Hi, the national agency that equips technical colleges is about to tender for welding cells, and I want us in it with our own six-axis arc welding robot, with wire feeder and torch. Partners supply the controller and power source. Count on 300 a year. Bids are won on price, so arm, feeder and torch together should cost us under €15,000 to build. Learners will crash it, and a full-speed hit at the end of travel on the three big axes mustn't ruin a costly part. College technicians do the repairs, so any motor has to come out without pulling the cabling.

It carries 10 kg, torch included, with the centre up to 100 mm beyond the tool face and 50 mm to the side. Reach is 1440 mm from waist axis to wrist centre. The waist turns at least 140° each way, and the wrist bends 120° each way from straight. I want 150°/s on the big axes, 250°/s on the wrist axes, and ±0.1 mm repeatability. The cabinet feeds 5.8 kW of motors. Keep it under 220 kg complete, for the colleges' hoists. It stands on their 400 x 600 mm plinths: four M16 on a 260 mm square, plus two 12 mm dowels 146 mm ahead of the middle and 192 mm apart. The torch runs 350 A at 40 % duty. Its cable is 18 mm thick, shouldn't bend tighter than 63 mm radius, and mustn't catch on jigs. Halls are 0 to 45 °C, with fume and spatter. ISO 10218-1 applies.

We mill, turn and assemble in house. Around us are forges, moulders, die, sand and investment foundries, sheet-metal and welding shops, gear cutters, extruders, platers, printing bureaus, and dealers in drives, bearings and cable.

**Design reasoning**

**Ten kilos at full stretch**

The links are 155 mm forward to the shoulder, 614 to the elbow, then 200 up and 640 along to the wrist centre. Reach is 155 + 614 + √(640² + 200²) = 1439.5 mm. The tool face is 100 mm further on, so the load's centre can lie 200 mm past the wrist centre.

- Shoulder, from the load: 10 × 9.81 × 1.48 m = 145 N·m. With the arm's own weight I estimate 600.
- Wrist bend: 10 × 9.81 × √(0.2² + 0.05²) = 20.2 N·m, about 23 with the hand.

| Axis | Needs, N·m | Reducer rated | Motor × ratio, before losses | Speed, motor rpm |
|---|---|---|---|---|
| J1 waist | acceleration only | 490 | 6.4 × 108.5 = 694 | 173°/s, 3130 |
| J2 shoulder | about 600 | 600 | 6.4 × 121 = 774 | 171°/s, 3450 |
| J3 elbow | about 190 | 245 | 3.2 × 121 = 387 | 173°/s, 3490 |
| J4 roll | 23 | 53 | 1.27 × 87.5 = 111 | 370°/s, 5400 |
| J5 bend | 23 | 28 | 0.64 × 116.7 = 75 | 297°/s, 5780 |
| J6 twist | 5 | 17 | 0.64 × 66.7 = 43 | 375°/s, 4170 |

The first three motors may run at 5000 rpm, the others at 6000. Stretched out, the arm has about 80 kg·m² about the waist (estimate), so 490 N·m brings it to 3 rad/s in 80 × 3 / 490 = 0.5 s. The reducers' own bearings carry the links, and a second bearing helps at J5. J2's bears 4 kN·m, against the waist's peak of 1.2 and, by estimate, 2.5 in a J1 crash.

**Where cables and motors go**

| Choice | Taken | Alternative, and why it loses |
|---|---|---|
| Torch cable | through J4 and J6 | over the forearm: a loop at 63 mm radius is 2 × 63 + 18 = 144 mm wide, among the jigs |
| Wrist motors | on the forearm, with belts | in the hand: 1.3 kg and 100 mm long each, and J6's would block the cable |
| Waist motor | beside the axis, on a gear pair | on the axis: four supply lines would wrap round the outside |
| Shoulder weight | carried by the reducer | a balancer: another link and two pivots to buy and service |
| Links | sand castings | die castings: twelve cast pieces, each with a die to pay off over 300 sets a year |

The last two follow from the €15,000.

**Waist: four lines up the middle**

A 24-tooth pinion drives an 80-tooth gear on a hollow reducer of 32.54:1. The steel sleeve in its middle has 41 mm liners, which the lines (20, 15, 14 and 6 mm) fill to 51 %. They run once round under the base's deck, about a metre that J1 twists. The gears' play of 0.16 mm at 80 mm radius gives 0.16 / 80 / 32.54 × 1440 = 0.09 mm at full reach, or ±0.045.

With the arm over a corner of the foot, J2's peak of 1500 N·m alone loads one anchor with 1500 / 0.368 = 4.1 kN.

**Shoulder to elbow**

The lower arm runs on the right, so the J2 motor can lie on its axis at the left. The arm is a ductile iron box with 6 mm walls and a bulkhead at each end. Iron is over twice as stiff as aluminium, and the mid-arm is only 55 mm deep. From the elbow on the castings are aluminium, because that weight hangs on J2. At J2 and J3 the pilots of motor and reducer are bored in one set-up, since they alone centre the input gear.

**A wrist with a hole through it**

J4's reducer has a 46 mm bore. An acetal sleeve of 40 mm bore turns inside it with the forearm and keeps the cables off the spinning input. J6 is driven by belt, a shaft on the J5 axis and 1:1 mitre gears, which leaves 25 mm clear for the 18 mm cable. The forearm has one prong. The other is a separate support arm, so the wrist goes in from the side.

The torch cable lies in a free loop between forearm and wrist to let J5 bend. It slides over a 30 mm radius on the motor box's edge. By estimate only 10 mm of its length is spare at one end of J5.

**What learners will hit**

A full-speed J1 crash brings ½ × 80 × 3² = 360 J, or 420 with the rotor. J1 to J3 therefore end on mild steel pieces that bend and are replaced: a tongue on the base, two cups on the lower arm and a fork at the elbow. The tongue yields at up to 21 kN, which by estimate puts 250 MPa into the lower arm, against a yield of 320. J4 to J6 have no hard stops.

**Materials and processes at 300 a year**

| Pieces | Material | Process and what it asks |
|---|---|---|
| Base, turret, lower arm | ductile iron | sand cast, milled: 1.5° draft, 2.5 mm stock |
| Elbow housing, forearm, support arm, wrist housing, five covers | A356 | the same |
| J1 gears | 16MnCr5 | hobbed, hardened, ground |
| Bevel shaft, tool flange, J1 and J6 sleeves | C45 | turned; seal tracks ground |
| Driven pulleys, J4 motor bridge, trunnion, torch adapter | 6061-T6 | turned or milled |
| Thin covers, conduit guide, feeder shelf, end washers | DC01 | laser; guide and shelf bent |
| Stops, motor plates, gland plate, feeder back plate | S235 | laser; the cups turned |
| J4 sleeve, J1 liners, cable rim | acetal | turned |
| Guide liner | PA12 | sintered, no mould |
| Insulator; gaskets; shims; battery board | phenolic; NBR; 304; FR4 | milled; cut; laser; etched |

Motors, reducers, belts, mitre gears, bearings, seals, feeder, shock sensor and torch are bought.

**Current, cables and service**

350 A at 40 % is 350 × √0.4 = 221 A continuous. The 50 mm² welding cable carries 285 in free air. The feeder stands on 6 mm of phenolic, with its screws in insulating bushes, and the shock sensor is insulated too, so no welding current passes the bearings.

Motor leads plug in. The J4 motor leaves on its 64 x 104 mm bridge through a 68 x 108 mm hatch. A second battery socket keeps the encoders' zeros while the pack is changed.

Assembly runs upward: J1 reducer and turret on the base, J1 and J2 drives, lower arm, elbow, forearm, wrist, support arm. The support arm finds its place on its bearing and is screwed tight, and only then are its dowel holes drilled. The wrist belts and their covers, feeder and torch follow.

**Check against the brief**

| Target | Verdict |
|---|---|
| 10 kg | to be tested: by estimate J2 needs all its rated torque at full stretch; this must be worked out again from weighed parts, and above 600 N·m the arm must be lightened or the reducer enlarged |
| 1440 mm reach | met: 1439.5, rounded |
| Waist 140°, wrist bend 120° | met: 165° and 135° |
| 150 and 250°/s | met by motor speed: slowest 171 and 297 |
| ±0.1 mm | to be tested |
| 5.8 kW | met: 2 + 2 + 1 + 0.4 + 0.2 + 0.2 |
| 220 kg | to be weighed: estimates run from 170 to 193 |
| Plinth, anchors, dowels | met in size: 322 x 509 mm with sockets, without plugs; if the anchors are centred on the plinth, the sockets overhang its rear by 48 mm, so the agency must still be asked where the anchors lie |
| 350 A at 40 % | to be tested at feeder, torch cable and torch, of which only the torch has a stated rating, 350 A; the socket suffices with 400 A; the welding cable's rating has yet to be worked out for 45 °C and for its turn beside the other lines in the closed base, and if it falls below 221 A, a thicker cable is needed |
| Cable radius 63 mm | missed by estimate: about 59 at one end of J5, 51 with the forearm upside down; needs a cycling test, but first the motor box's edge and the loop must be reshaped to keep 63 mm throughout J5's travel, whichever way up the forearm is; the J6 motor sits close behind that edge and may have to move |
| Cable clear of jigs | missed: with the wrist straight or bent up the loop hangs up to 165 mm below the roll axis; it must be led or guarded so that no jig can catch it at any bend of the wrist, and the hand still swings free |
| Crash on J1 to J3 | to be tested |
| Motors out, harness in | met; the brakes leave with the motors, and under the whole arm a prop can slip, so it hangs in a taut sling from the college's hoist before the J2 or J3 motor is loosened; for the J4 to J6 motors the hand is propped; a new J4 belt needs the elbow cover off and the torch cable and wrist leads unplugged |
| 0 to 45 °C, fume, spatter | to be tested; gears and belt covers are sealed |
| ISO 10218-1 | to be assessed; every motor has a brake |
| €15,000 | not costed; served by sand castings, laser-cut sheet, catalogue drives and no balancer |

The arm must be folded for lifting, because upright its centre of gravity lies just outside the three eyebolts. A hoist would tip it, and the elbow then stands straight above the turret's eyebolt, in the way of its sling. So they must be moved, or more added, until in both poses the centre of gravity lies well inside them and every sling runs clear of the arm. The model that follows still lacks this and a torch cable that keeps its radius and clears the jigs; its release waits for all three.

design.py (build123d, millimetres) builds the pieces and their assembly, and ends with product, the parts list, where each made piece names the folder of its shop programs. Its other words: bodies: what moves as one, the first standing still; joins: how the copies of a body hold; joints: a tree, each at 0 in the pose drawn; couples: gears, screws, belts and cables; cables: drawn only; order: each copy with the way it comes from, and how far; show: about six seconds of the product at work; stands: false if it is held, hung or bolted down; mounted: what a wall, door or bench holds; yearly: how many are made in a year; spec: the ratings, loads, sizes and flows of such a product; drives: what moves each axis; tools: tool points with their payload; unit: two parts of one bought reducer or screw; tolerances: datums, sizes and fits that matter, by piece. Part 1 of 5:

FILE: design.py
"""A six-axis arc welding robot with a hollow wrist, its wire feeder and its torch."""
import math
from collections import namedtuple
from dataclasses import dataclass
from functools import cache

from build123d import *


def polar(r, angle, at=(0, 0)):
    return at[0] + r * math.cos(math.radians(angle)), at[1] + r * math.sin(math.radians(angle))


def ring(circle, count, start=0, at=(0, 0)):
    """Places on a bolt circle."""
    return [polar(circle / 2, start + 360 * k / count, at) for k in range(count)]


def four(u, v, at=(0, 0)):
    """The corners of a rectangle."""
    return [(at[0] + a * u, at[1] + b * v) for a, b in ((1, 1), (-1, 1), (-1, -1), (1, -1))]


def rounded(u0, u1, v0, v1, r):
    """A rectangle as the four circles in its corners. Outlines are lists of circles (u, v, r); a negative r is a hollow."""
    return [(u1 - r, v1 - r, r), (u0 + r, v1 - r, r), (u0 + r, v0 + r, r), (u1 - r, v0 + r, r)]


# ---------------------------------------------------------------- axes
J2_X, J2_Z = 155, 450  # shoulder, from the foot of the waist axis
ARM = 614  # shoulder to elbow
RISE = 200  # elbow up to the roll axis
FORE = 640  # along the roll axis to the wrist centre
HAND = 100  # wrist centre to the tool flange
J1_RANGE, J2_RANGE = [-165, 165], [-71, 165]
CENTRE, J2_AT, J4_AT = (0, 0), (J2_X, J2_Z), (0, RISE)
HERE, SHOULDER = Location(), Pos(J2_X, 0, J2_Z)
ELBOW = SHOULDER * Pos(0, 0, ARM)
WRIST = ELBOW * Pos(FORE, 0, RISE)

# ---------------------------------------------------------------- foundry, screws and seals
DRAFT = 1.5
SLOPE = math.tan(math.radians(DRAFT))
STOCK = 2.5  # on cast faces that are machined
PRINT = 30  # length of a core's print
LEAD = 0.6  # lead-in of seats and spigots
EDGE_BREAK = 0.4  # on the links' milled edges that a hand meets; a note of the drawing, not modelled
SLIP, TIGHT, RUN = 0.02, 0.08, 0.2  # off a spigot, on a pressed sleeve, and between the turning parts of a bought unit
BEARING_GRIP, FLOAT = 0.03, 0.5  # interference of a pressed bearing ring, and end room of its sliding mate
PITCH = {3: 0.5, 4: 0.7, 5: 0.8, 6: 1, 8: 1.25, 10: 1.5}
CLEAR = {3: 3.4, 4: 4.5, 5: 5.5, 6: 6.6, 8: 9, 10: 11}
HEAD_D = {3: 5.5, 4: 7, 5: 8.5, 6: 10, 8: 13, 10: 16}  # ISO 4762
SINK = {3: 6.5, 4: 8, 5: 10, 6: 11, 8: 15, 10: 18}
KEY_ROOM = {4: 1.8, 5: 2.3, 6: 2.8}  # DIN 6885: depth of the keyway in the hub
O_CORD, O_STEP, O_DEEP = 2, 2.6, 1.5  # O-ring, and its step at the mouth of a bore
PLUG, PLUG_PITCH, PLUG_L, PLUG_COLLAR = 10, 1, 8, 14  # DIN 908 M10x1
EYE, EYE_L, EYE_FACE = 10, 17, 26  # for three eyebolts DIN 580 M10, 230 kg each, which come out once the robot is anchored
MARK_W, MARK_DEEP = 2, 1.2  # a line on either side of each joint: they meet at its zero

# ---------------------------------------------------------------- end stops
# They are of mild steel: each bears its drive's peak torque, yields in a crash at a force that the links bear, and is then replaced.
# The energies are those of full speed at full reach with 10 kg, with the rotor's, and with the work of the weight on the way.
# J1: 420 J bend the tongue 28 mm, at up to 21 kN. The lower arm then has 250 MPa at most (it yields at 320), and the J2 bearing 2.5 of its 4 kN m.
# J2: 380 J fold a cup by 18 of its 21 mm, at about 21 kN, which gives the lower arm 130 MPa.
# J3: 110 J bend a prong of the fork 10 mm, at 12 kN, which gives a buffer's collar 140 of its 200 N m.
STOP_T, STOP_SCREW = 15, 10  # plate and screws of tongue and fork
TONGUE_SEAT, TONGUE_SCREWS = 148, [(-232, 54), (-232, -54)]  # on the base's neck, where the turret's lug meets its round head
TONGUE_SIDE = [(-202, 18, -9), (-215, 20, -10), (-220, 36, -8), (*TONGUE_SCREWS[0], 13), (-245, 36, -8)]
TONGUE = [(-180, 0, 18), *TONGUE_SIDE, (-215, 0, 24), *[(x, -y, r) for x, y, r in TONGUE_SIDE[::-1]]]
CUP_D, CUP_BORE, CUP_L, CUP_FLOOR, CUP_R, CUP_Y, CUP_OVERRUN = 16, 13, 34, 3, 116, -46, 2  # where the cups lie, and how many degrees past J2's range they are met
FORK_SEAT, FORK_SCREWS = -93, [(-54, -214), (-54, -164)]  # on the lower arm's inner face, from the elbow axis
FORK = [(*FORK_SCREWS[0], 13), (-16, -166, -20), (3, -119, -10), (2, -103, 4), (2, -90, 4), (-14, -90, 4), (-25, -105, -6), (-52, -130, -9), (-52, -88, -10),
        (*polar(91, 225), 4), (*polar(101, 224), 4), (-62, -136, 21)]  # the square head of its front prong stands out under the elbow
BUFFER_D, BUFFER_H, BUFFER_STUD, BUFFER_STUD_L = 20, 18, 10, 15  # on the elbow: they meet the fork sideways

# ---------------------------------------------------------------- bought drive units
Servo = namedtuple("Servo", "flange pilot step circle screw ear length cap cap_d journal shaft shaft_l key end_screw rotor stack")
BIG = Servo(130, 110, 6, 145, 8, 18, 186, 36, 92, 30, 22, 40, 6, 6, 64, 70)  # J1 and J2, 2 kW
MID = Servo(100, 95, 5, 115, 8, 12, 160, 34, 84, 25, 19, 40, 6, 5, 50, 56)  # J3, 1 kW
SMALL = Servo(60, 50, 3, 70, 4, 7, 100, 24, 44, 15, 11, 25, 4, 0, 28, 30)  # J5 and J6, 200 W
ROLL = SMALL._replace(length=118, journal=17, shaft=14, shaft_l=30, key=5, stack=48)  # J4, 400 W: its reducer's seals drag with 0.85 N m
MOTOR_SOCKET, MOTOR_SOCKET_L, MOTOR_SOCKET_AT = 15, 5, (8, 0)  # M15x1, on the 200 W motors

Reducer = namedtuple("Reducer", "flange body length flange_at flange_t circle count screw output out_circle out_count out_screw")  # lengths from the output face
RV1 = Reducer(222, 182, 68, 24, 20, 204, 8, 10, 150, 118, 9, 10)
RV2 = Reducer(183, 151, 64, 20, 18, 168, 16, 8, 138, 100, 12, 10)
RV3 = Reducer(133, 113, 56, 18, 14, 123, 12, 5, 102, 72, 9, 8)
SW5 = Reducer(96, 78, 27, 16, 6, 87, 8, 4, 64, 32, 6, 5)
SW6 = Reducer(96, 78, 27, 16, 6, 87, 6, 4, 64, 50, 8, 4)
RV1_RATIO, RV_RATIO, WAVE_RATIOS = 32.54, 121, {"J4": 50, "J5": 100, "J6": 50}
HUB_SEAT, CASE_GAP = 5, 1.5  # depth of the arm's seats for the cycloidal reducers, and from its faced hubs to their cases
RV1_BORE, RV1_INPUT, RV1_INPUT_SCREWS = 54, 92, ring(78, 6)
J2_GAP, J3_GAP, INPUT_GEAR, INPUT_SEAT = 28, 72, 21, 50  # from reducer to motor; the input gear and the seat of its screw
SW6_BORE, GEAR_SEAT, MITRE_SCREWS = 29, 44, ring(37, 6)  # the hollow input, and where a mitre gear sits
INPUT_BEARING, INPUT_BEARINGS_AT, SW6_NOSE = (45, 58, 7), (28, 37), (66, 44)  # in the J6 unit's nose: they carry its wave generator and the mitre gear
SW4_FLANGE, SW4_FLANGE_T, SW4_SPIGOT, SW4_BODY, SW4_LENGTH, SW4_BORE = 142, 9, 70, 110, 42, 46  # the flange is the output
SW4_INPUT, SW4_INPUT_L, SW4_CIRCLES = 60, 19, (132, 96, 53)  # bolt circles of output, case and input

BELT_PITCH, BELT_W, BELT_LINE, BELT_BACK, GROOVE_W, GROOVE_DEEP = 5, 9, 0.57, 1.1, 3.2, 2.2  # HTD 5M
BELT_AT, PULLEY_W = 20.5, 12  # middle of each belt from its motor's flange
MOTOR_TEETH, ROLL_TEETH, BEND_TEETH, WRIST_TEETH = 24, 42, 28, 32  # on the motors, and on the inputs of J4, J5 and J6
J4_BELT, J5_BELT, J6_BELT = 325, 790, 635
MITRE_MODULE, MITRE_TEETH, MITRE_FACE, MITRE_BACK, MITRE_WEB, SHIM = 1.5, 48, 10, 40, 6, 0.5  # the back seats 40 from the wrist centre
MITRE_SPIRAL = 35  # lapped spiral teeth, in fluid grease NLGI 00: they run at up to 12 m/s
MITRE_LEAD = round(math.pi * MITRE_MODULE * MITRE_TEETH * math.sqrt(2) / math.tan(math.radians(MITRE_SPIRAL)) * 0.9)  # of the screw on which one slides into the other


def pitch_r(teeth):
    return teeth * BELT_PITCH / (2 * math.pi)


def centres(length, teeth):
    """The distance at which a belt lies taut between the motor's pulley and one of so many teeth."""
    small, big, c = pitch_r(MOTOR_TEETH), pitch_r(teeth), length / 2
    for _ in range(20):
        lean = math.asin((big - small) / c)
        c = (length - math.pi * (big + small) - 2 * lean * (big - small)) / (2 * math.cos(lean))
    return c


def case_holes(unit, at=CENTRE):
    return ring(unit.circle, unit.count, 0 if unit is SW6 else 180 / unit.count, at)


def output_holes(unit, at=CENTRE):
    return ring(unit.out_circle, unit.out_count, 180 / unit.out_count if unit is RV2 else 0, at)


def motor_holes(servo, at=CENTRE):
    return ring(servo.circle, 4, 45, at)


# ---------------------------------------------------------------- base
FOOT, FOOT_T, FOOT_NOTCH = 161, 20, 33  # half the plate, its thickness, half the notch between its datum edges
ANCHORS, ANCHOR_D, ANCHOR_SEAT, FOOT_DOWELS = four(130, 130), 18, 18, [(146, 96), (146, -96)]  # M16 anchors, 12 dowels
DRUM_R, DRUM_TOP, DRUM_WALL = 158, 160, 9
DECK, DECK_T = 118, 16  # seat of the J1 reducer
BOX_BACK, BOX_FRONT, BOX_HALF, BOX_TOP, NECK_HALF = -315, -246, 140, 144, 70
BOX_WINDOW, PLATE_T = (-108, 108, 30, 118), 4
BOX_SCREWS = [(y, z) for y in (-120, 0, 120) for z in (19, 129)]
Socket = namedtuple("Socket", "at cut holes")  # heavy-duty housings, with a hand's room for the welding plug between their levers
POWER, SIGNAL = Socket((-66, 74), (35, 86), (16, 51.5)), Socket((66, 74), (35, 66), (16, 41.5))  # sizes 16 B and 10 B
WELD_SOCKET, WELD_CUT, WELD_SCREWS, GAS_PORT = (0, 98), 23, [(0, 79), (0, 117)], (0, 44)
GLAND_PLATE, GLAND_POSTS, GLAND_POST_L, GLAND_PLATE_T = (-58, 58, 32, 116), four(26, 33, (0, 73)), 45, 5  # takes the trunks' twist and pull off the sockets
GLANDS = {"Arm trunk gland": (32, (-36, 68)), "Shoulder trunk gland": (25, (37, 68)), "Welding gland": (25, WELD_SOCKET), "Gas gland": (12, GAS_PORT)}  # thread and place
GLAND_X, EARTH_AT = BOX_BACK + GLAND_POST_L + GLAND_PLATE_T, (-58, 0)  # the earth screw is under the deck
LID_AT, LID_SEAT, LID, LID_WINDOW, LID_SCREWS = (-278, 0), 145, (28, 92), (22.5, 81), four(17, 86)  # on the rear box: board and battery hang under it
BOARD_AT, BOARD, BOARD_CORNER, BOARD_T, BOARD_HOLES, STANDOFF = (0, -40), (42, 76), 2, 1.6, four(16, 33), 10
BOARD_PLUGS = [(-7, 20), (7, 20), (0, -24)]  # two for a battery pack, one for the encoders
BATTERY_AT, BATTERY_EARS = (0, 40), [(0, -33), (0, 33)]
BASE_EYES = [(-281, -112), (-281, 112)]
HATCH, HATCH_SEAT, HATCH_DEEP, HATCH_T, HATCH_SCREWS = 250, 286, 9, 3, ring(268, 6, 30)  # under the base
J1_DRAIN, J1_DRAIN_Y, J1_DRAIN_FROM = (-10, 110), 152, 42  # from under the reducer, through a rib in the deck and out at the left
SLEEVE_D, SLEEVE_BORE, SLEEVE_TOP, SLEEVE_FLANGE, SLEEVE_FLANGE_T, SLEEVE_SCREWS = 50, 42, 241, 74, 6, ring(63, 4, 45)
LINER_BORE, LINER_SEAT, LINER_HEAD = 41, (44, 8), (49, 4)  # a smooth rim at each end of the sleeve
LINER_BEAD, LINER_NOSE, LINER_RECESS, LINER_PLAY = 44.7, (43.8, 6), (45.2, 5), 0.2  # its bead snaps into a recess at the foot of the seat; diameters, and depths from the mouth

# ---------------------------------------------------------------- turret
TURRET_Z = DECK + RV1.flange_at + RV1.flange_t
RING_R, RING_TOP, TURRET_FLOOR, TURRET_WALL = 159, 206, 186, 9
GEAR_MODULE, PINION_TEETH, CENTRE_TEETH, BACKLASH, GEAR_Z, GEAR_FACE = 2, 24, 80, 0.08, 194, 18
J1_MOTOR_ANGLE = 29 * 360 / CENTRE_TEETH
J1_MOTOR, J1_MOTOR_Z = polar(GEAR_MODULE * (PINION_TEETH + CENTRE_TEETH) / 2, J1_MOTOR_ANGLE), 297
PINION_FROM, PINION_HUB, PINION_BORE, PINION_SEAT, RUN_OUT = 7, 36, 48, 98, (8, 43)  # from the motor's flange; the keyway ends in a cross hole
CEILING, J1_BEARING, J1_BEARING_Z, J1_SEAL, J1_SEAL_Z, DOME_TOP = 217, (60, 78, 10), 219, (50, 72, 8), 231, 243
CEILING_TOP, DOME_BOSS = CEILING + 10, (98, 88)  # the boss round bearing and seal, at its foot and top: its wall is the ceiling's
# z, back, front, right, left, fullness of the section
PEDESTAL = [(190, -148, 148, -146, 146, 2), (214, -138, 153, -129, 129, 2.1), (242, -124, 163, -108, 108, 2.2), (272, -98, 176, -88, 88, 2.4),
            (300, -46, 188, -72, 71, 2.6), (326, 12, 196, -58, 54, 2.9), (356, 58, 200, -44, 38, 3.2), (400, 84, 200, -32, 22, 3.2)]
CHEEK_R, CHEEK_NEAR, CHEEK_FAR, WEB_NEAR, RIB_FAR = 98, -51, 32, -34, 54
J2_FACE = -60  # output of the reducer
J2_SEAT, J2_MOTOR_Y = J2_FACE + RV2.flange_at + RV2.flange_t, J2_FACE + RV2.length + J2_GAP
CHEEK = [(J2_X, J2_Z, CHEEK_R - 1), (150, 196, 16), (181, 192, 14)]
RIB = [(224, 366, 14), (178, 341, 14), (150, 200, 12), (178, 196, 11)]
SCOOP = [(112, 338, 18), (84, 304, 16), (118, 276, 16), (156, 270, 13)]
TRAY, TRAY_HALF, TRAY_FAR, TRAY_WALL = [(2, 264, 8), (-191, 264, 8), (-167, 182, 8), (2, 182, 8)], 162, 30, 7
TRAY_DRAIN = (-160, -54)
LIFT_LUG, LIFT_REACH, LUG_SCREWS = (93, 121, 200, 222), 187, [(165, 211), (178, 211)]
JUNCTION, JUNCTION_LUG = (34, LIFT_LUG[0] + 1, 157, 245, 185, 268), (205, 248)  # the black box behind the left lug, and the small lug high on its face
J1_LUG, J1_LUG_HALF = (164, 196, 149, 200), 16
TURRET_EYE, TURRET_EYE_Z = (J2_X, 17), 547
J1_PLUGS, J1_PLUG_Y, J2_PLUG = [(J1_MOTOR[0], 204), (J1_MOTOR[0], 274)], 146, polar(73, 270, J2_AT)  # inlet and vent of J1, inlet of J2
CONDUIT_D, CONDUIT_BORE, CONDUIT_START, CONDUIT_EXIT, WELD_EXIT = 32, 27, -38, (-134, 235), (-110, 257)
ARM_TRUNK, SHOULDER_TRUNK, WELD_D, GAS_D, LEAD_D = 20, 14, 15, 6, 7
EXIT_X, EXITS = (-1, 14), {"Conduit grommet": (CONDUIT_D, CONDUIT_D + 4, CONDUIT_EXIT), "Welding grommet": (WELD_D, WELD_D + 4, WELD_EXIT)}  # in the tray's front wall: line, hole and place
Clip = namedtuple("Clip", "d x y z")  # a rubber-lined P-clip on a post in the tray: its line runs along x, and its screw stands on the left
CLIPS = {"Conduit clip": Clip(CONDUIT_D, -26, *CONDUIT_EXIT), "Arm trunk clip": Clip(ARM_TRUNK, -72, CONDUIT_EXIT[0], CONDUIT_EXIT[1] - 3),
         "Welding clip": Clip(WELD_D, -52, *WELD_EXIT)}
CLIP_W, CLIP_BAND, CLIP_LINING, CLIP_REACH, POST_D = 12, 0.8, 1.5, 8, 16  # reach: from the line to the screw, whose washer comes down beside the loop
J2_STOP_FACES, FINGER_T, J2_MARK = (109, 155), 28, 77  # angles of the cups' mouths on the arm, thickness of the fingers that meet them, angle of the zero mark
J2_FINGERS = (J2_STOP_FACES[0] - J2_RANGE[1] - CUP_OVERRUN, J2_STOP_FACES[1] - J2_RANGE[0] + CUP_OVERRUN)

# ---------------------------------------------------------------- lower arm, from the shoulder axis
ARM_SIDE = [(0, 0, 91), (122, 196, -130), (120, 438, -132), (0, ARM, 68), (596, 340, 700)]
ARM_PARTING, ARM_WALL = -104, 6
ARM_HUB_IN, ARM_HUB_OUT, ARM_IN, ARM_OUT = -57, -115, -95, -150
J3_FACE = -98  # output of the reducer
J2_WEB, J3_WEB = 15, 12  # under the screw heads
LOWER_POCKET, UPPER_POCKET = [(0, 0, 65), (-46, 124, 27)], [(0, ARM, 49), (-50, 496, 22)]
# Beside its pockets the arm is solid: they have thick cheeks and floors, and a bulkhead at each end closes the box between them.
ARM_BOX, ARM_WINDOWS = (168, 452), [(-61, -31, -124, -106), (-64, -38, -133, -116)]  # the box's ends, and the core's way through each bulkhead
HUB_POCKET, POCKET_RAMP = 72, [(-30, 60, 10), (-30, 190, 10), (-100, 178, 10), (-67, 84, 10)]  # the lower pocket under its cover, and its floor, which follows the arm's step
CAP_SEAT, CAP_TOP, CAP_WALL, CAP_SCREWS = -113.5, -141, 4, [polar(73, 15), polar(73, 165), polar(75, 270)]  # the shoulder cover
CAP_RIM, CAP_VAULT, CAP_EAVES, CAP_PITCH, CAP_BLEND = [(0, 0, 80), (46, 74, 6), (-64, 58, 6)], [(-4, -20, 86), (-4, 120, 86)], -118, 2, 50  # the vault's foot, its level, its run for a rise of 1
CAP_MOUTH = [(0, 0, 73), (42, 69, 5), (-59, 54, 5)]
GUIDE_AT, GUIDE_SEAT, GUIDE_T, GUIDE_HALF, GUIDE_H, GUIDE_FOOT, GUIDE_TOP_L, GUIDE_FOOT_L = (-67, 287), -152, 2.5, 30, 48, 56, 62, 100
GUIDE_FACET, GUIDE_SCREWS = 12, four(47, 38, GUIDE_AT)
GUIDE_FLANK = [(GUIDE_TOP_L / 2, GUIDE_H - GUIDE_FACET - 3), (GUIDE_FOOT_L / 2, 14)]  # the flank's edge: half its length, and height
GUIDE_LANES, GUIDE_LIP, GUIDE_PLAY = {CONDUIT_D: (7, 26), WELD_D: (-16, 12.5)}, 3, 0.3  # the liner's holes, across and above its seat; how far it stands out
DRESS_BOSSES, DRESS_FACE = [(-42, GUIDE_AT[1] + way * 68) for way in (1, -1)], -156  # tapped for the user's clamps, above and below the guide

# ---------------------------------------------------------------- elbow, from the elbow axis
ELBOW_SIDE = [(0, 0, 75), (208, 134, 16), (193, 138, 15), (172, 125, -6), (150, 104, 15), (98, 102, -18)]
GUSSET = [(184, 107, 12), (94, 107, 12), (148, 60, 14)]
CHIN, CHIN_FAR = [(223, 112, 13), (160, 104, 13), (30, 0, 50)], 14  # deepens the neck under the J4 head to 40
NECK_RELIEF = (177, 116.5, 6)  # a round groove into which the cutter of the bulkhead runs out
HEAD = [(0, RISE, 78), (-100, RISE + 37, 38), (-100, RISE - 37, 38)]  # across the roll axis
NOSE = [(0, RISE, 77), (-10, RISE + 6, 68), (-10, RISE - 6, 68)]
BULKHEAD, J4_SEAT, NOSE_X = 181, 195, 235
ELBOW_NEAR, ELBOW_FAR, ELBOW_HUB_NEAR = -70, 33, -91
J3_SEAT, J3_MOTOR_Y = J3_FACE + RV3.flange_at + RV3.flange_t, J3_FACE + RV3.length + J3_GAP
J3_BUFFERS, J3_BUFFER_Y, J3_PLUG = [polar(91, 6), polar(91, 66)], -74, polar(61, 270)
ELBOW_WINDOW, SIDE_PLATE_T = [(96, 36, 9), (140, 84, 9), (96, 60, 9)], 2
SIDE_PLATE, SIDE_SCREWS = [(88, 14, 7), (158, 90, 7), (140, 104, 7), (74, 66, 7)], [(88, 14), (158, 90), (74, 66)]
J4_MOTOR, J4_MOTOR_X = (-centres(J4_BELT, ROLL_TEETH), RISE), 150
BRIDGE_HALF, BRIDGE_CORNER, BRIDGE_GAP, BRIDGE_T, BRIDGE_SLOT, BRIDGE_SCREWS, TENSION = (32, 52), 4, 37, 6, 6, four(18, 45, J4_MOTOR), 2
ROLL_SLEEVE, ROLL_SLEEVE_BORE, ROLL_SLEEVE_FROM, ROLL_SLEEVE_SEAT, ROLL_SLEEVE_FLANGE = 44, 40, 66, 21, (54, 3.5, 6.5)  # its flange lies between reducer and forearm
ROLL_FLATS, ROLL_FLATS_PLAY = 48, 0.3  # across two flats on that flange, by which the forearm turns the sleeve
# The wrist motors' leads turn with the sleeve, leave it by two windows, and lie round its tail in a coil of two starts, which J4 winds and unwinds by 13 % of its radius.
COIL_R, COIL_PITCH, COIL_END, ROLL_WINDOW = 34, 16, 132, (130, 161, 12)  # the windows: from, to, and their floor off the axis
COVER_BACK, COVER_PARTING, COVER_WALL, COVER_BLEND, COVER_SCREW_X = 46, 120, 4, 28, 193
COVER_HUMP = [(BULKHEAD + STOCK, 0, 0), (COVER_PARTING, 6, -1.8), (COVER_BACK, 5, 1.5)]  # x, rise of its top, narrowing
COVER_SCREWS = [(-131, RISE + 20), (-131, RISE - 20), (-88, RISE + 67), (-113, RISE - 65)]
SPOUT_SECTIONS = [(0, (-25, 25, -26, 26)), (22, (-26, 27, -26, 32)), (48, (-25, 34, -23, 38)), (84, (-22, 36, -3, 42))]  # along its axis
SPOUT_AT, SPOUT_LEAN = (69, -145, 103), (-20, 28)
SPOUT_BORE, SPOUT_SEAT, FITTING_SCREW = 40, (2, 25), 12  # the bored seat of the conduit's fitting, and its screw's place along the spout
HATCH_AT, HATCH_X, HATCH_RIM, HATCH_WINDOW = J4_MOTOR, 45, (45, 62), (34, 54)  # in the cover's back: the J4 motor and its bridge come out here
MOTOR_CAP_SCREWS, MOTOR_CAP_TOP, MOTOR_CAP_WALL, MOTOR_CAP_SEAT = four(39.5, 40, HATCH_AT), 24, 4, 41.5
MOTOR_CAP_DOME = rounded(HATCH_AT[0] - 33, HATCH_AT[0] + 33, HATCH_AT[1] - 56, HATCH_AT[1] + 34, 18)
COVER_PORTS, PORT_D = [(0, RISE), (24, RISE - 32)], 32
PAD_X, BRACKET_SCREWS = -82, four(17, 37, (-15, 15))
BRACKET_T, SHELF_T, SHELF_TOP, SHELF_Y, BRACKET_BOTTOM = 5, 3, 113, (-55, 25), -34
SHELF_SIDE = [(-235, 84), (-205, 58), (-205, 40), (-160, 10), (PAD_X - BRACKET_T, 10)]  # its lower edge
SHELF_FAR_SIDE = [*SHELF_SIDE[:2], (SHELF_SIDE[-1][0], SHELF_SIDE[1][1])]  # shallower, to clear the punch
FEEDER_SCREWS, INSULATOR, INSULATOR_CORNER, INSULATOR_T = four(24, 18, (-132, -15)), (-170, -92, -50, 20), 5, 6
BUSH_HOLE, BUSH_FLANGE, FEEDER_WASHER = 9, (22, 5), (6.4, 18, 0, 1.6)  # insulating bushes under large washers: a screw at 7 N m (6 kN) presses a flange with 32 MPa

# ---------------------------------------------------------------- forearm, from the wrist centre
NECK_X = J4_SEAT + SW4_LENGTH - FORE
ARCH = [(0, 0, 58), (-300, -196, 301), (-341, 62, 42), (-369, 0, 14), (-350, 10, 24), (-285, -48, -60), (-290, -494, -501)]
FAR_ARCH, NUBS = [(0, 0, 53), *ARCH[1:]], [[(*polar(57, angle), 8), (*polar(40, angle), 14)] for angle in (0, 95)]  # the prong has two ears for its cover's screws
# x, bottom, top, right, left, fullness of the section
NECK = [(NECK_X + 12, -72, 72, -72, 72, 2), (-365, -71, 64, -66, 65, 2.1), (-335, -69, 54, -59, 60, 2.2), (-290, -66, 48, -54, 57, 2.4), (-215, -62, 44, -53, 55, 2.6)]
MOUTH = [(-322, -48, 14), (-362, -108, 6), (-176, -108, 6), (-176, 4, 6), (-246, 1, 5)]
PRONG_IN, PRONG_OUT, PRONG_HUB, COVER_OUT, BELT_COVER_WALL, GASKET = 56, 69, 44.5, 89.5, 4, 1
BOX_END, BOX_FLOOR, WINDOW = -180, 16, (34, 33)  # the motor box
SADDLE_R, SADDLE_HALF, SADDLE_FLANK, SADDLE_BLEND = 30, 26, 13, 12  # the box's lower front edge, over which the torch cable slides as J5 bends
J5_MOTOR = (-math.sqrt(centres(J5_BELT, BEND_TEETH) ** 2 - 60**2), 60)
J6_MOTOR = (-math.sqrt(centres(J6_BELT, WRIST_TEETH) ** 2 - 54**2), 54)
WRIST_SOCKETS, LEAD_HOLE, WRIST_SOCKET_EARS = [(J5_MOTOR[0] + 12, -25), (J6_MOTOR[0] + 12, 25)], 22, [(-17, 0), (17, 0)]  # they close the holes in the throat's roof that the motors' plugs pass
PLUG_WINDOW = (24, 24)  # in the support arm, over the J5 motor's plug
MOTOR_PLATE_T, PLATE_BODY, PLATE_EARS, PLATE_HOLES = 5, 31, (48, 19), (40.5, 11)
RIM_SCREWS = [(-375, 14), (-345, 97), (-245, 93), (-130, 72), (-58, -32), (-168, -2), (-283, 19), (-358, -6)]
NEAR_SCREWS, FAR_SCREWS, COVER_SEAT = [*RIM_SCREWS, (-36, 57), (51, 0)], [*RIM_SCREWS, (-40, 54), *[nub[0][:2] for nub in NUBS]], 78.5
SUPPORT_DOWEL, DOWEL_SEAT = (6, 20), 7.5  # the support arm finds its place on its bearing and is screwed tight; only then are both drilled and reamed, as one
SUPPORT_BOSS = (-62, -44)
SUPPORT_SCREWS, SUPPORT_DOWELS, SUPPORT_SEAT = [(-370, 32), (-369, 72), (-345, 19), (-312, 19), (-187, 21), (-190, 81)], [(-329, 20), (-200, 20)], -63

# ---------------------------------------------------------------- wrist and torch, from the wrist centre
POT_R, POT_HALF, POT_TOP, POT_BOTTOM = 74, 54, -62, -97  # the J6 housing
GEAR_CASE_R, GEAR_CASE_TOP, GEAR_ROOM, GEAR_WALL = 47, -20.5, 76, 27
NEAR_CHEEK, FAR_CHEEK = (-46, -21), (26, 42)
J5_FACE, J6_FACE, J5_SCREW_Y = 40, -88, 30  # outputs of the reducers
J5_SEAT, J6_SEAT = J5_FACE + SW5.flange_at, J6_FACE + SW6.flange_at + SW6.flange_t
END_CAP, CAP_SHOULDER, J6_SEAL = (47, 4), 43, (28, 35, 4)  # the grease presses cap and seal against their shoulders
RIM_NECK, RIM_FLANGE_T, RIM_TOP = 32, 1.5, -18.5  # the torch cable bears on this still rim, not on the turning sleeve
TORCH_CABLE_D, TORCH_CABLE_R = 18, 65  # and the radius of its bends
SLACK_ASIDE = -21  # its slack loop leans toward the support arm
SLACK_LOOP = [(-344, 0, 0), (-280, SLACK_ASIDE, -77), (-116, SLACK_ASIDE, 82), (0, 0, 68)]  # the loop's corners: down into the throat, up past the saddle, and over the wrist
WRIST_PLUG, WRIST_PLUG_X = (0, -48), 64  # inlet in front, outlet behind
TRUNNION_D, TRUNNION_T, TRUNNION_END, TRUNNION_SCREWS = 102, 9, 68.5, ring(90, 4, 45)
SUPPORT_BEARING, SUPPORT_BEARING_AT = (40, 52, 7), 57
GEAR_BEARING, SHAFT_SEAL, SHAFT_BEARING = (15, 28, 7), (15, 24, 5), (12, 24, 6)  # along the bevel shaft, from its gear to its pulley
GEAR_BEARING_AT, SHAFT_SEAL_END, SHAFT_BEARING_AT, SHAFT_FLANGE_T, SHAFT_END, KEY = 47, 59.5, 62.5, 5.5, 78, (4, 8, 2.5)  # key: wide, long, deep
# The gear's bearing alone locates the shaft. The other's outer ring floats on a wave spring, which pulls the shaft home with 40 to 60 N over the gap's tolerance of 0.3 either way.
WAVE_SPRING, SPRING_GAP, SPRING_FREE = (19.5, 23.6, 0.3), 1.5, 3  # bore, outside, sheet; its height as fitted, and free
TOOL_FLANGE_D, TOOL_FLANGE_T, TOOL_SEAT, TOOL_SCREWS, TOOL_DOWEL, TOOL_PILOT = 96, 14, 7.5, ring(80, 6, 30), polar(40, 180), 64  # a hollow wrist's own pattern, outside the reducer's screws
J6_SLEEVE_BORE, J6_SLEEVE_FROM = 25, 5
ADAPTER_D, ADAPTER_T, ADAPTER_SEAT, SENSOR_D, SENSOR_L, SENSOR_EAR, SENSOR_PILOT, SENSOR_SCREWS = 100, 18, 8, 94, 36, 8, 50, ring(85, 6, 15)
SENSOR_Z = -HAND - ADAPTER_T
NECK_D, NECK_TOP, NECK_KNEE, NECK_BEND, NECK_REACH = 18, -280, -326, 30, 187


# ================================================================ ways to build
def outline(circles, inset=0):
    """A closed wire drawn counter-clockwise round circles, like a belt."""
    discs = [(Vector(u, v), r - inset) for u, v, r in circles]
    if len(discs) == 1:
        return Pos(discs[0][0]) * Wire.make_circle(discs[0][1])
    runs = []
    for (a, ra), (b, rb) in zip(discs, discs[1:] + discs[:1]):
        way = b - a
        angle = math.atan2(way.Y, way.X) - math.acos((ra - rb) / way.length)
        out = Vector(math.cos(angle), math.sin(angle))
        runs.append((a + out * ra, b + out * rb))
    edges = []
    for (start, end), (after, _) in zip(runs, runs[1:] + runs[:1]):
        edges += [Edge.make_line(start, end), Edge.make_tangent_arc(end, end - start, after)]
    return Wire(edges)


def across(axis, level):
    """The sketch plane across an axis: x and y across Z, x and z across Y, y and z across X."""
    return {"X": Plane.YZ.offset(level), "Y": Plane.XZ.offset(-level), "Z": Plane.XY.offset(level)}[axis]


def prism(circles, axis, low, high, inset=0):
    """An outline extruded straight along an axis."""
    return Solid.extrude(across(axis, low) * Face(outline(circles, inset)), Vector(*[(high - low) * (axis == a) for a in "XYZ"]))


def drafted(circles, axis, low, mid, high, blend=(0, 0), inset=0, slope=SLOPE):
    """An outline that is widest at the parting, mid, and narrows toward low and high, whose edges are rounded."""
    levels = sorted({low, min(max(mid, low), high), high})
    solid = Solid.make_loft([across(axis, v) * outline(circles, inset + abs(v - mid) * slope) for v in levels], ruled=True)
    for level, radius in zip((low, high), blend):
        if radius:
            solid = solid.fillet(radius, solid.edges().filter_by_position(getattr(Axis, axis), level - 0.01, level + 0.01).filter_by(across(axis, level)))
    return solid


def blended(body, radius, *others):
    """A body with others joined to it, and a fillet where each meets it."""
    for other in others:
        joined = (body + other).solid()
        body = joined.fillet(radius, new_edges(body, other, combined=joined))
    return body


def spot(side, at, level):
    """The place at two coordinates and a level, with its z toward that side ("+Z", "-Y" ...)."""
    plane = across(side[1], level)
    way = Vector(*[int(side[0] + "1") * (side[1] == a) for a in "XYZ"])
    return Location(Plane(plane.from_local_coords((*at, 0)), x_dir=plane.x_dir, z_dir=way))


def turned(steps, axis="Z", at=(0, 0)):
    """A solid of revolution from its half section (diameter, level)."""
    section = Face(Wire.make_polygon([(d / 2, 0, level) for d, level in steps]))
    return spot("+" + axis, at, 0) * Solid.revolve(section, 360, Axis.Z)


def shaft(steps, axis="Z", at=(0, 0)):
    """The same, solid to the axis."""
    return turned([(0, steps[0][1]), *steps, (0, steps[-1][1])], axis, at)


def block(x0, x1, y0, y1, z0, z1):
    return Solid.make_box(x1 - x0, y1 - y0, z1 - z0, Plane((x0, y0, z0)))


def section(z, x0, x1, y0, y1, n):
    """A level oval that is longest at y = 0; n: 2 an ellipse, 4 nearly square. Both halves lean in, for the draft."""
    x, half, edges = (x0 + x1) / 2, (x1 - x0) / 2, []
    for wide in (y1, y0):
        turns = [math.pi * k / 12 for k in range(13)]
        reach = [(abs(math.cos(t)) ** n + abs(math.sin(t)) ** n) ** (-1 / n) for t in turns]
        lean = 3 * SLOPE * abs(wide)
        points = [(x + (half - lean * r * math.sin(t)) * r * math.cos(t), wide * r * math.sin(t), z) for t, r in zip(turns, reach)]
        edges.append(Edge.make_spline(points, [(-lean, wide, 0), (-lean, -wide, 0)], parameters=list(range(13))))
    return Wire(edges)


def lofted(rows, wall=0):
    """A smooth upright body through rows (z, x0, x1, y0, y1, n); with a wall, the room inside it."""
    sections = []
    for k, row in enumerate(rows):
        a, b = rows[max(k - 1, 0)], rows[min(k + 1, len(rows) - 1)]
        sides = [row[i] + wall * math.hypot(1, (b[i] - a[i]) / (b[0] - a[0])) * (1 if i % 2 else -1) for i in range(1, 5)]
        sections.append(section(row[0], *sides, row[5]))
    return Solid.make_loft(sections)


def involute(r, pitch, thick):
    """Half the angle that a 20 degree tooth takes up at radius r, if it is so thick at the pitch radius."""
    base, normal = pitch * math.cos(math.radians(20)), math.radians(20)
    there = math.acos(min(base / r, 1))
    return thick / 2 / pitch + math.tan(normal) - normal - math.tan(there) + there


def spur_face(teeth):
    """The section of a J1 gear, with a tooth on +x."""
    pitch, thick = GEAR_MODULE * teeth / 2, math.pi * GEAR_MODULE / 2 - BACKLASH
    root, tip = pitch - 1.25 * GEAR_MODULE, pitch + GEAR_MODULE
    foot = max(root + 0.6, pitch * math.cos(math.radians(20)))
    flank = [(r, math.degrees(involute(r, pitch, thick))) for r in (foot, (foot + tip) / 2, tip)]
    wide, step, edges = flank[0][1] + math.degrees(0.25 / root), 360 / teeth, []
    for k in range(teeth):
        up, down = [polar(r, k * step - a) for r, a in flank], [polar(r, k * step + a) for r, a in flank[::-1]]
        before, after, following = polar(root, k * step - wide), polar(root, k * step + wide), polar(root, (k + 1) * step - wide)
        edges += [Edge.make_line(before, up[0]), Edge.make_three_point_arc(*up), Edge.make_line(up[2], down[0]),
                  Edge.make_three_point_arc(*down), Edge.make_line(down[2], after), Edge.make_line(after, following)]
    return Face(Wire(edges))


def spigot(d):
    """The size of a spigot that slides into a seat."""
    return d - SLIP


def beside(r, angle, offset, at=CENTRE):
    """A place so far along a ray, and so far to its left."""
    return polar(offset, angle + 90, polar(r, angle, at))


def abutment(faces, offset, r0, r1, corner=3):
    """The outline of a stop between two rays, whose faces stand back from them by offset."""
    return [(*beside(r, faces[k], way * (offset + corner)), corner) for k, way, radii in ((0, 1, (r0, r1)), (1, -1, (r1, r0))) for r in radii]


def around(at, half, corner):
    """A rounded rectangle about a place."""
    return rounded(at[0] - half[0], at[0] + half[0], at[1] - half[1], at[1] + half[1], corner)


def moved(places, at):
    return [(u + at[0], v + at[1]) for u, v in places]


def pulley_d(teeth):
    return round(2 * (pitch_r(teeth) - BELT_LINE), 2)


def cut_grooves(teeth, low, high):
    """Takes the grooves of an HTD 5M pulley from the part that is being built; one lies on +x."""
    with BuildSketch(Plane.XY.offset(low)) as grooves:
        with PolarLocations(pulley_d(teeth) / 2 - GROOVE_DEEP + GROOVE_W / 2 + 2, teeth):
            SlotCenterToCenter(4, GROOVE_W)
    extrude(grooves.sketch, amount=high - low, mode=Mode.SUBTRACT)


def keyway(bore, key, low, high):
    """The room of a DIN 6885 keyway in a hub, on +x."""
    return block(0, bore / 2 + KEY_ROOM[key], -key / 2, key / 2, low, high)


def key_on(diameter, key, low, high):
    """A DIN 6885 A key as it lies in its shaft, on +x."""
    top = diameter / 2 + KEY_ROOM[key] - 0.3
    return prism([(0, low + key / 2, key / 2), (0, high - key / 2, key / 2)], "X", top - key, top)


@dataclass
class Round:
    """A turned piece: its outside and its bore as steps (diameter, from, to) in rising z; edge breaks the corners."""

    outside: list
    inside: list = ()
    edge: float = 0.4
    bell: float = 0  # radius of a bell mouth at the top of the bore

    def contour(self, way, stock=None):
        """The corners (diameter, z) of the outside (1) or of the bore (-1); stock: what some diameters keep for grinding."""
        steps, points = self.outside if way > 0 else self.inside, []
        for k, (d, z0, z1) in enumerate(steps):
            for z, near, up in ((z0, k - 1, 1), (z1, k + 1, -1)):
                step = way * (d - steps[near][0]) / 2 if 0 <= near < len(steps) else d
                edge = round(min(self.edge, 0.4 * step, 0.4 * (z1 - z0)), 1) if step > 0.5 and d > 11.5 and not (self.bell and way < 0 and near == len(steps)) else 0
                more, ramp = (stock or {}).get(d, 0), -0.5 < step < 0  # a slight step is a cone
                points += [(d - 2 * way * edge, z), (d + 2 * way * more, z + up * (edge + more))][::up] if edge else [(d + 2 * way * more, z + up * ramp)]
        return points

    def solid(self):
        body = turned(self.contour(1) + self.contour(-1)[::-1]) if self.inside else shaft(self.contour(1))
        return body.fillet(self.bell, body.edges().filter_by(GeomType.CIRCLE).group_by(Axis.Z)[-1].sort_by(SortBy.RADIUS)[:1]) if self.bell else body


# ================================================================ machined features: places as for across(), levels along the axis
def deeper(side, level, depth):
    return level - depth if side[0] == "+" else level + depth


@dataclass
class Flat:
    """A face or pocket milled over zone (u0, u1, v0, v1); its corners have the radius of the cutter. A frame round a window is one cutter wide."""

    name: str
    zone: tuple
    top: float
    floor: float
    cutter: float = 20
    frame: bool = False

    def room(self, side):
        return [prism(rounded(*self.zone, self.cutter / 2), side[1], *sorted((deeper(side, self.top, -0.5), self.floor)))]


@dataclass
class Bore:
    """A round seat, recess or spot face, opened from the cored diameter; a fit is H7 and has a lead-in."""

    name: str
    places: list
    d: float
    top: float
    floor: float
    cored: float = 0
    fit: bool = False

    def room(self, side):
        mouth = [(self.d + 2 * LEAD + 1, 0.5), (self.d, -LEAD)] if self.fit else [(self.d, 0.5)]
        return [spot(side, at, self.top) * shaft([*mouth, (self.d, -abs(self.top - self.floor))]) for at in self.places]


class LeadIn(Bore):
    """The mouth of a seat that is bored from the other side."""


@dataclass
class Mark:
    """An engraved line on a ray from a joint's axis, between two radii."""

    name: str
    at: tuple
    angle: float
    radii: tuple
    top: float

    def __post_init__(self):
        self.places = [polar(r, self.angle, self.at) for r in self.radii]

    def room(self, side):
        return [prism([(*at, MARK_W / 2) for at in self.places], side[1], *sorted((deeper(side, self.top, -1), deeper(side, self.top, MARK_DEEP))))]


@dataclass
class Drill:
    """Drilled holes; blind ones end in the drill's point."""

    name: str
    places: list
    d: float
    top: float
    floor: float
    blind: bool = False
    ream: bool = False

    def room(self, side):
        deep = abs(self.top - self.floor)
        end = [(self.d, -deep), (self.d - 0.2, -deep), (self.d - 0.2, -deep - 1), (0, -deep - 1 - 0.18 * self.d)] if self.blind else [(self.d, -deep - 0.5), (0, -deep - 0.5)]
        return [spot(side, at, self.top) * turned([(0, 0.5), (self.d, 0.5), *end]) for at in self.places]


class DowelHole(Drill):
    """Blind holes that are drilled and reamed in a jig, and end in a twist drill's point."""

    def room(self, side):
        deep, drill = abs(self.top - self.floor), self.d - 0.2
        return [spot(side, at, self.top) * turned([(0, 0.5), (self.d, 0.5), (self.d, -deep), (drill, -deep), (0, -deep - 0.3 * drill)]) for at in self.places]


@dataclass
class Tap:
    """Tapped holes, drilled three pitches further, or on to a passage's end; through ones are as deep as their wall."""

    name: str
    places: list
    size: float
    top: float
    deep: float
    pitch: float = 0
    passage: float = 0
    through: bool = False

    def __post_init__(self):
        self.pitch = self.pitch or PITCH[self.size]
        self.core = round(self.size - self.pitch + 0.01, 1)
        self.drilled = self.passage or round(self.deep + (5 if self.through else 3) * self.pitch, 1)

    def room(self, side):
        hole = turned([(0, 0.5), (self.size, 0.5), (self.size, -self.deep), (self.core, -self.deep), (self.core, -self.drilled), (0, -self.drilled - 0.18 * self.core)])
        return [spot(side, at, self.top) * hole for at in self.places]


def machine(cuts, frame=HERE):
    """Takes the features of each side from the part that is being built."""
    for side, features in cuts.items():
        add([frame * solid for feature in features for solid in feature.room(side)], mode=Mode.SUBTRACT)


def motor_seat(name, servo, side, at, level, cored, pilot=Bore):
    """Pilot, O-ring step and threads for a servo motor's flange."""
    step = deeper(side, level, O_DEEP)
    return [Bore(f"{name} O-ring step", [at], servo.pilot + 2 * O_STEP, level, step, cored),
            pilot(f"{name} pilot", [at], servo.pilot, step, deeper(side, level, servo.step + 1), cored, fit=True),
            Tap(f"{name} screws", motor_holes(servo, at), servo.screw, level, 15)]


def grease_ports(name, side, places, level, passage):
    return [Bore(f"{name} plug faces", places, PLUG_COLLAR + 4, deeper(side, level, -4), level), Tap(f"{name} plugs", places, PLUG, level, PLUG_L + 2, PLUG_PITCH, passage)]


def eye_seats(places, top, level):
    return [Bore("eyebolt faces", places, EYE_FACE, top, level), Tap("eyebolts", places, EYE, level, EYE_L)]


# ================================================================ base
TAIL = [(BOX_BACK - 6 + 16, BOX_HALF - 16, 16), (BOX_BACK - 6 + 16, 16 - BOX_HALF, 16), (BOX_FRONT - 14, 14 - BOX_HALF, 14), (BOX_FRONT + 26, -NECK_HALF - 26, -26),
        (-110, 20 - NECK_HALF, 20), (-110, NECK_HALF - 20, 20), (BOX_FRONT + 26, NECK_HALF + 26, -26), (BOX_FRONT - 14, BOX_HALF - 14, 14)]
DECK_UNDER = DECK - DECK_T

@cache
def base_skin():
    with BuildPart() as base:
        add(drafted(rounded(-FOOT, FOOT, -FOOT, FOOT, 6), "Z", -STOCK, -STOCK, FOOT_T, blend=(0, 1.5)))
        with PolarLocations(FOOT + 7, 4):  # notches between the datum edges
            add(drafted(rounded(-10, 10, -FOOT_NOTCH, FOOT_NOTCH, 3), "Z", -5, 25, 25), mode=Mode.SUBTRACT)
        add(drafted(rounded(BOX_BACK + 30, -100, 3 - BOX_HALF, BOX_HALF - 3, 5), "Z", -STOCK, -STOCK, FOOT_T - 1))
        drum, tail = drafted([(0, 0, DRUM_R)], "Z", -STOCK, -STOCK, DRUM_TOP + STOCK), drafted(TAIL, "Z", -STOCK, -STOCK, BOX_TOP, blend=(0, 5))
        add(blended(drum, 6, tail))
        add([drafted([(*at, 12)], "Z", BOX_TOP - 6, BOX_TOP - 6, TONGUE_SEAT + STOCK) for at in TONGUE_SCREWS])
        add([drafted(pad, "Z", BOX_TOP - 6, BOX_TOP - 6, LID_SEAT + STOCK) for pad in (around(LID_AT, (LID[0] + 0.5, LID[1] + 1), 10), *[[(*at, EYE_FACE / 2 - 0.5)] for at in BASE_EYES])])
        add(drafted([(0, 0, DRUM_R - DRUM_WALL - DRUM_TOP * SLOPE)], "Z", DECK - 4, DRUM_TOP + 5, DRUM_TOP + 5, blend=(6, 0)), mode=Mode.SUBTRACT)
        add(shaft([(RV1.output + 24, DECK - 6), (RV1.output + 14, DECK + 3 + STOCK)]))  # boss for the reducer
        add(drafted(rounded(J1_DRAIN[0] - 11, J1_DRAIN[0] + 11, 80, DRUM_R - 8, 3), "Z", DECK - 6, DECK - 6, DECK + 1, blend=(0, 2)))  # rib of the drain
    return base.part


@cache
def base_room():
    """Under the deck, through the neck and out at the connector window."""
    inside = 2 * (DRUM_R - DRUM_WALL)
    with BuildPart() as room:
        add(shaft([(HATCH, -STOCK - PRINT), (HATCH, 25), (inside - 16, 25), (inside - 2, 32), (inside - 6, DECK_UNDER - 5), (inside - 20, DECK_UNDER + 2),
                   (180, DECK_UNDER + 2), (142, DECK_UNDER - STOCK), (SLEEVE_D - 6, DECK_UNDER - STOCK), (SLEEVE_D - 6, DECK + PRINT)]))
        tunnel = prism(TAIL, "Z", 12, BOX_TOP - 9, inset=11) - prism([(0, 0, DRUM_R - 4)], "Z", DECK_UNDER - 4, BOX_TOP) - prism([(0, 0, DRUM_R)], "Z", 0, 25)
        add(tunnel & block(BOX_BACK + 16, 0, -BOX_HALF, BOX_HALF, 0, BOX_TOP))
        add([prism([(*at, 11), (at[0], math.copysign(NECK_HALF + 20, at[1]), 11)], "Z", TONGUE_SEAT - 28, BOX_TOP) for at in TONGUE_SCREWS], mode=Mode.SUBTRACT)
        add(prism(rounded(J1_DRAIN[0] - 11, J1_DRAIN[0] + 11, 68, DRUM_R, 3), "Z", DECK_UNDER - 1, DECK), mode=Mode.SUBTRACT)
        add([prism([(*at, 11), (at[0], math.copysign(BOX_HALF, at[1]), 11)], "Z", LID_SEAT - 26, BOX_TOP) for at in BASE_EYES], mode=Mode.SUBTRACT)
        add(prism(around(LID_AT, LID_WINDOW, 5), "Z", BOX_TOP - 16, LID_SEAT + STOCK + PRINT))
        add(prism(rounded(*BOX_WINDOW, 8), "X", BOX_BACK - 6 - PRINT, BOX_BACK + 20))
    return room.part


BASE_CUTS = {
    "-Z": [Flat("foot", (BOX_BACK - 95, FOOT + 45, -FOOT - 25, FOOT + 25), -STOCK - 0.5, 0, 80),
           Bore("seat of the bottom cover", [CENTRE], HATCH_SEAT, 0, HATCH_DEEP, HATCH),
           Bore("underside of the deck", [CENTRE], 140, DECK_UNDER - STOCK, DECK_UNDER, SLEEVE_D - 6),
           Bore("sleeve seat", [CENTRE], SLEEVE_D, DECK_UNDER, DECK + 1, SLEEVE_D - 6, fit=True),
           Drill("anchor holes", ANCHORS, ANCHOR_D, 0, FOOT_T),
           Drill("dowel holes", FOOT_DOWELS, 12, 0, FOOT_T, ream=True),
           Tap("bottom cover screws", HATCH_SCREWS, 5, HATCH_DEEP, 10),
           Tap("sleeve screws and earth screw", [*SLEEVE_SCREWS, EARTH_AT], 5, DECK_UNDER, 9)],
    "+Z": [Bore("rim", [CENTRE], 2 * DRUM_R + 4, DRUM_TOP + STOCK, DRUM_TOP, 280),
           Bore("top of the boss", [CENTRE], RV1.output + 26, DECK + 3 + STOCK, DECK + 3, SLEEVE_D - 6),
           Bore("reducer seat", [CENTRE], RV1.output, DECK + 3, DECK, SLEEVE_D - 6, fit=True),
           Bore("anchor faces", ANCHORS, 34, FOOT_T, ANCHOR_SEAT),
           Flat("seat of the battery cover", (BOX_BACK, LID_AT[0] + LID[0] + 5, -LID[1] - 8, LID[1] + 8), LID_SEAT + STOCK, LID_SEAT),
           *eye_seats(BASE_EYES, LID_SEAT + STOCK, LID_SEAT),
           Bore("seats of the stop tongue", TONGUE_SCREWS, 26, TONGUE_SEAT + STOCK, TONGUE_SEAT),
           Tap("stop tongue screws", TONGUE_SCREWS, STOP_SCREW, TONGUE_SEAT, 18),
           Mark("zero of J1", CENTRE, 90, (DRUM_R - 12, DRUM_R), DRUM_TOP),
           Drill("reducer screws", output_holes(RV1), CLEAR[RV1.out_screw], DECK, DECK_UNDER - STOCK - 1),
           Drill("way into the drain", [(J1_DRAIN[0], J1_DRAIN_FROM)], 6, DECK, J1_DRAIN[1]),
           Tap("battery cover screws", moved(LID_SCREWS, LID_AT), 4, LID_SEAT, 10, through=True)],
    "-X": [Flat("connector face", (-BOX_HALF - 10, BOX_HALF + 10, -11, BOX_TOP + 12), BOX_BACK - 6, BOX_BACK, 50, frame=True),
           Tap("connector plate screws", BOX_SCREWS, 5, BOX_BACK, 10)],
    "+Y": grease_ports("J1 drain", "+Y", [J1_DRAIN], J1_DRAIN_Y, J1_DRAIN_Y - J1_DRAIN_FROM + 2),
}


def make_base():
    with BuildPart() as base:
        add(base_skin())
        add(base_room(), mode=Mode.SUBTRACT)
        machine(BASE_CUTS)
    return base.part


# ================================================================ turret
BOSS = BIG.flange / 2 + 4  # half the boss under the J1 motor
CABLE_PORT = rounded(8, 62, 214, 242, 12)  # to the J1 and J2 motors, in the left side
POSTS = [((c.x, c.y + c.d / 2 + CLIP_REACH), c.z - c.d / 2 - CLIP_LINING - CLIP_BAND) for c in CLIPS.values()]  # place and top
TRUNK_WAY = [(-34, -8, 12), (-90, -12, 12), (-90, -40, 12), (-38, -40, 12)]  # where the trunks arch from the sleeve into the tray
TRAY_MOUTH = rounded(-188, EXIT_X[0], TRAY_WALL + 1 - TRAY_HALF, -12, 8)


def scoop(wall):
    return drafted(SCOOP, "Y", -140, -140, -40 + wall, blend=(0, 9 + wall), inset=-22 - wall, slope=0.22)


@cache
def turret_skin():
    mx, my = J1_MOTOR
    skirt = (prism([(0, 0, RING_R)], "Z", 140, 220) & drafted(rounded(-200, 200, TURRET_Z - 6, RING_TOP, 9), "Y", -200, 0, 200)).solid()
    tray = drafted(TRAY, "Y", -TRAY_HALF, 0, TRAY_FAR, blend=(5, 5), inset=-2)
    lugs = drafted(rounded(*LIFT_LUG, 6), "Y", -LIFT_REACH, 0, LIFT_REACH, blend=(3, 3), inset=-4)
    cheek, hub = drafted(CHEEK, "Y", WEB_NEAR, 0, CHEEK_FAR - 1, blend=(6, 6)), drafted([(*J2_AT, CHEEK_R + 1)], "Y", CHEEK_NEAR, 0, CHEEK_FAR + STOCK, blend=(3, 5))
    reach = (CHEEK_R - 8, CUP_R + 10)
    fingers = [drafted([(*beside(r, angle, v, J2_AT), 5) for r, v in zip((*reach, *reach[::-1]), (back, back, back + FINGER_T - 10, back + FINGER_T - 10))], "Y", -54, 0, 16, blend=(2, 3), inset=CUP_Y * SLOPE)
               for angle, back in zip(J2_FINGERS, (5 - FINGER_T, 5))]
    with BuildPart() as turret:
        add(blended((lofted(PEDESTAL) - scoop(0)).solid(), 8, lugs))
        add(blended(skirt, 6, tray))
        add(drafted(rounded(mx - BOSS - 2, mx + BOSS, 180, J1_MOTOR_Z + 6, 14), "Y", -8, 0, my + BOSS, blend=(6, 8)))  # boss of the J1 motor
        add(blended(blended(cheek, 8, hub), 2.5, *fingers))  # the cups of J2 meet the fingers
        add(drafted(RIB, "Y", 0, 0, RIB_FAR, blend=(0, 7)))
        add(drafted(rounded(*J1_LUG, 6), "Y", -J1_LUG_HALF, 0, J1_LUG_HALF, blend=(3, 3), inset=-1))
    return turret.part


@cache
def gear_room():
    """The grease chamber of the J1 gears."""
    with BuildPart() as room:
        add(shaft([(RV1.body - 6, TURRET_Z - 6 - PRINT), (RV1.body - 6, TURRET_Z + 10), (RV1.body + 5, TURRET_Z + 16), (RV1.body + 5, CEILING - 5), (RV1.body - 5, CEILING),
                   (J1_BEARING[1] - 5, CEILING), (J1_BEARING[1] - 5, CEILING_TOP), (J1_SEAL[1] - 5, CEILING_TOP), (J1_SEAL[1] - 5, J1_SEAL_Z + 5),
                   (SLEEVE_D + 7, J1_SEAL_Z + 5), (SLEEVE_D + 7, DOME_TOP + 4)]))
        add(shaft([(54, GEAR_Z - 6), (62, GEAR_Z - 2), (62, J1_MOTOR_Z + 6 + PRINT)], "Z", J1_MOTOR))
    return room.part


@cache
def cheek_room():
    """The grease chamber of J2."""
    back = J2_FACE + RV2.length + 3
    return shaft([(RV2.flange - 5, CHEEK_NEAR - PRINT), (RV2.flange - 5, J2_SEAT - STOCK), (RV2.body - 6, J2_SEAT - STOCK), (RV2.body - 6, back + 3), (124, back + 3),
                  (BIG.pilot - 8, back + 14), (BIG.pilot - 8, J2_MOTOR_Y + PRINT)], "Y", J2_AT)


@cache
def cable_room():
    """The tray, and the hollow of the pedestal in which the harness turns."""
    mx, my = J1_MOTOR
    with BuildPart() as room:
        add(lofted(PEDESTAL[:-1], TURRET_WALL) & block(-200, 175, -200, 200, TURRET_FLOOR + 6, 338))
        add(drafted([(208, 330, 8), (130, 330, 8), (130, 200, 8), (176, 200, 8)], "Y", -27, -27, 20, blend=(5, 5), slope=0))  # in the rib under the cheek
        add(drafted(rounded(mx - BOSS + 9, 20, -20, my + BOSS - 13, 8), "Z", TURRET_FLOOR + 6, TURRET_FLOOR + 6, J1_MOTOR_Z - 23, blend=(5, 5), slope=0) - block(-12, 30, 70, 160, 170, 300))
        add(scoop(TURRET_WALL), mode=Mode.SUBTRACT)
        add(prism(TRAY, "Y", TRAY_WALL - TRAY_HALF, TRAY_FAR - TRAY_WALL, inset=TRAY_WALL) & block(-200, 20, -200, 40, TURRET_FLOOR, 258))
        add(prism(TRAY_MOUTH, "Z", 250, 274 + PRINT) - prism([(30, 0, 70)], "Z", 240, 320))
        add(prism(TRUNK_WAY, "Z", 260, 274 + PRINT + 6))
        add(block(-160, -24, -TRAY_HALF - 5, -140, 262, 274 + PRINT))  # the side wall is lower between its corners
        add(prism(CABLE_PORT, "Y", 60, 165))
        add(prism([(*at, hole / 2 + 4) for _, hole, at in EXITS.values()], "X", EXIT_X[0], 4) & block(-5, 5, -TRAY_HALF, -98, 200, 270), mode=Mode.SUBTRACT)  # a flat seat for the grommets
        add([prism([(*at, hole / 2)], "X", EXIT_X[0] - 1, EXIT_X[1]) for _, hole, at in EXITS.values()])
        add(shaft([(232, 170), (232, 192), (206, 205), (206, CEILING + 3), (192, CEILING_TOP), (DOME_BOSS[0], CEILING_TOP), (DOME_BOSS[1], DOME_TOP)]), mode=Mode.SUBTRACT)
        add(prism([(mx, my, 40), (mx, my + 80, 10)], "Z", 170, 330), mode=Mode.SUBTRACT)
        add(block(-160, 8, 4, 160, J1_MOTOR_Z - 23, 340), mode=Mode.SUBTRACT)
        add([prism([(*at, POST_D / 2)], "Z", 170, top + STOCK) for at, top in POSTS], mode=Mode.SUBTRACT)
    return room.part
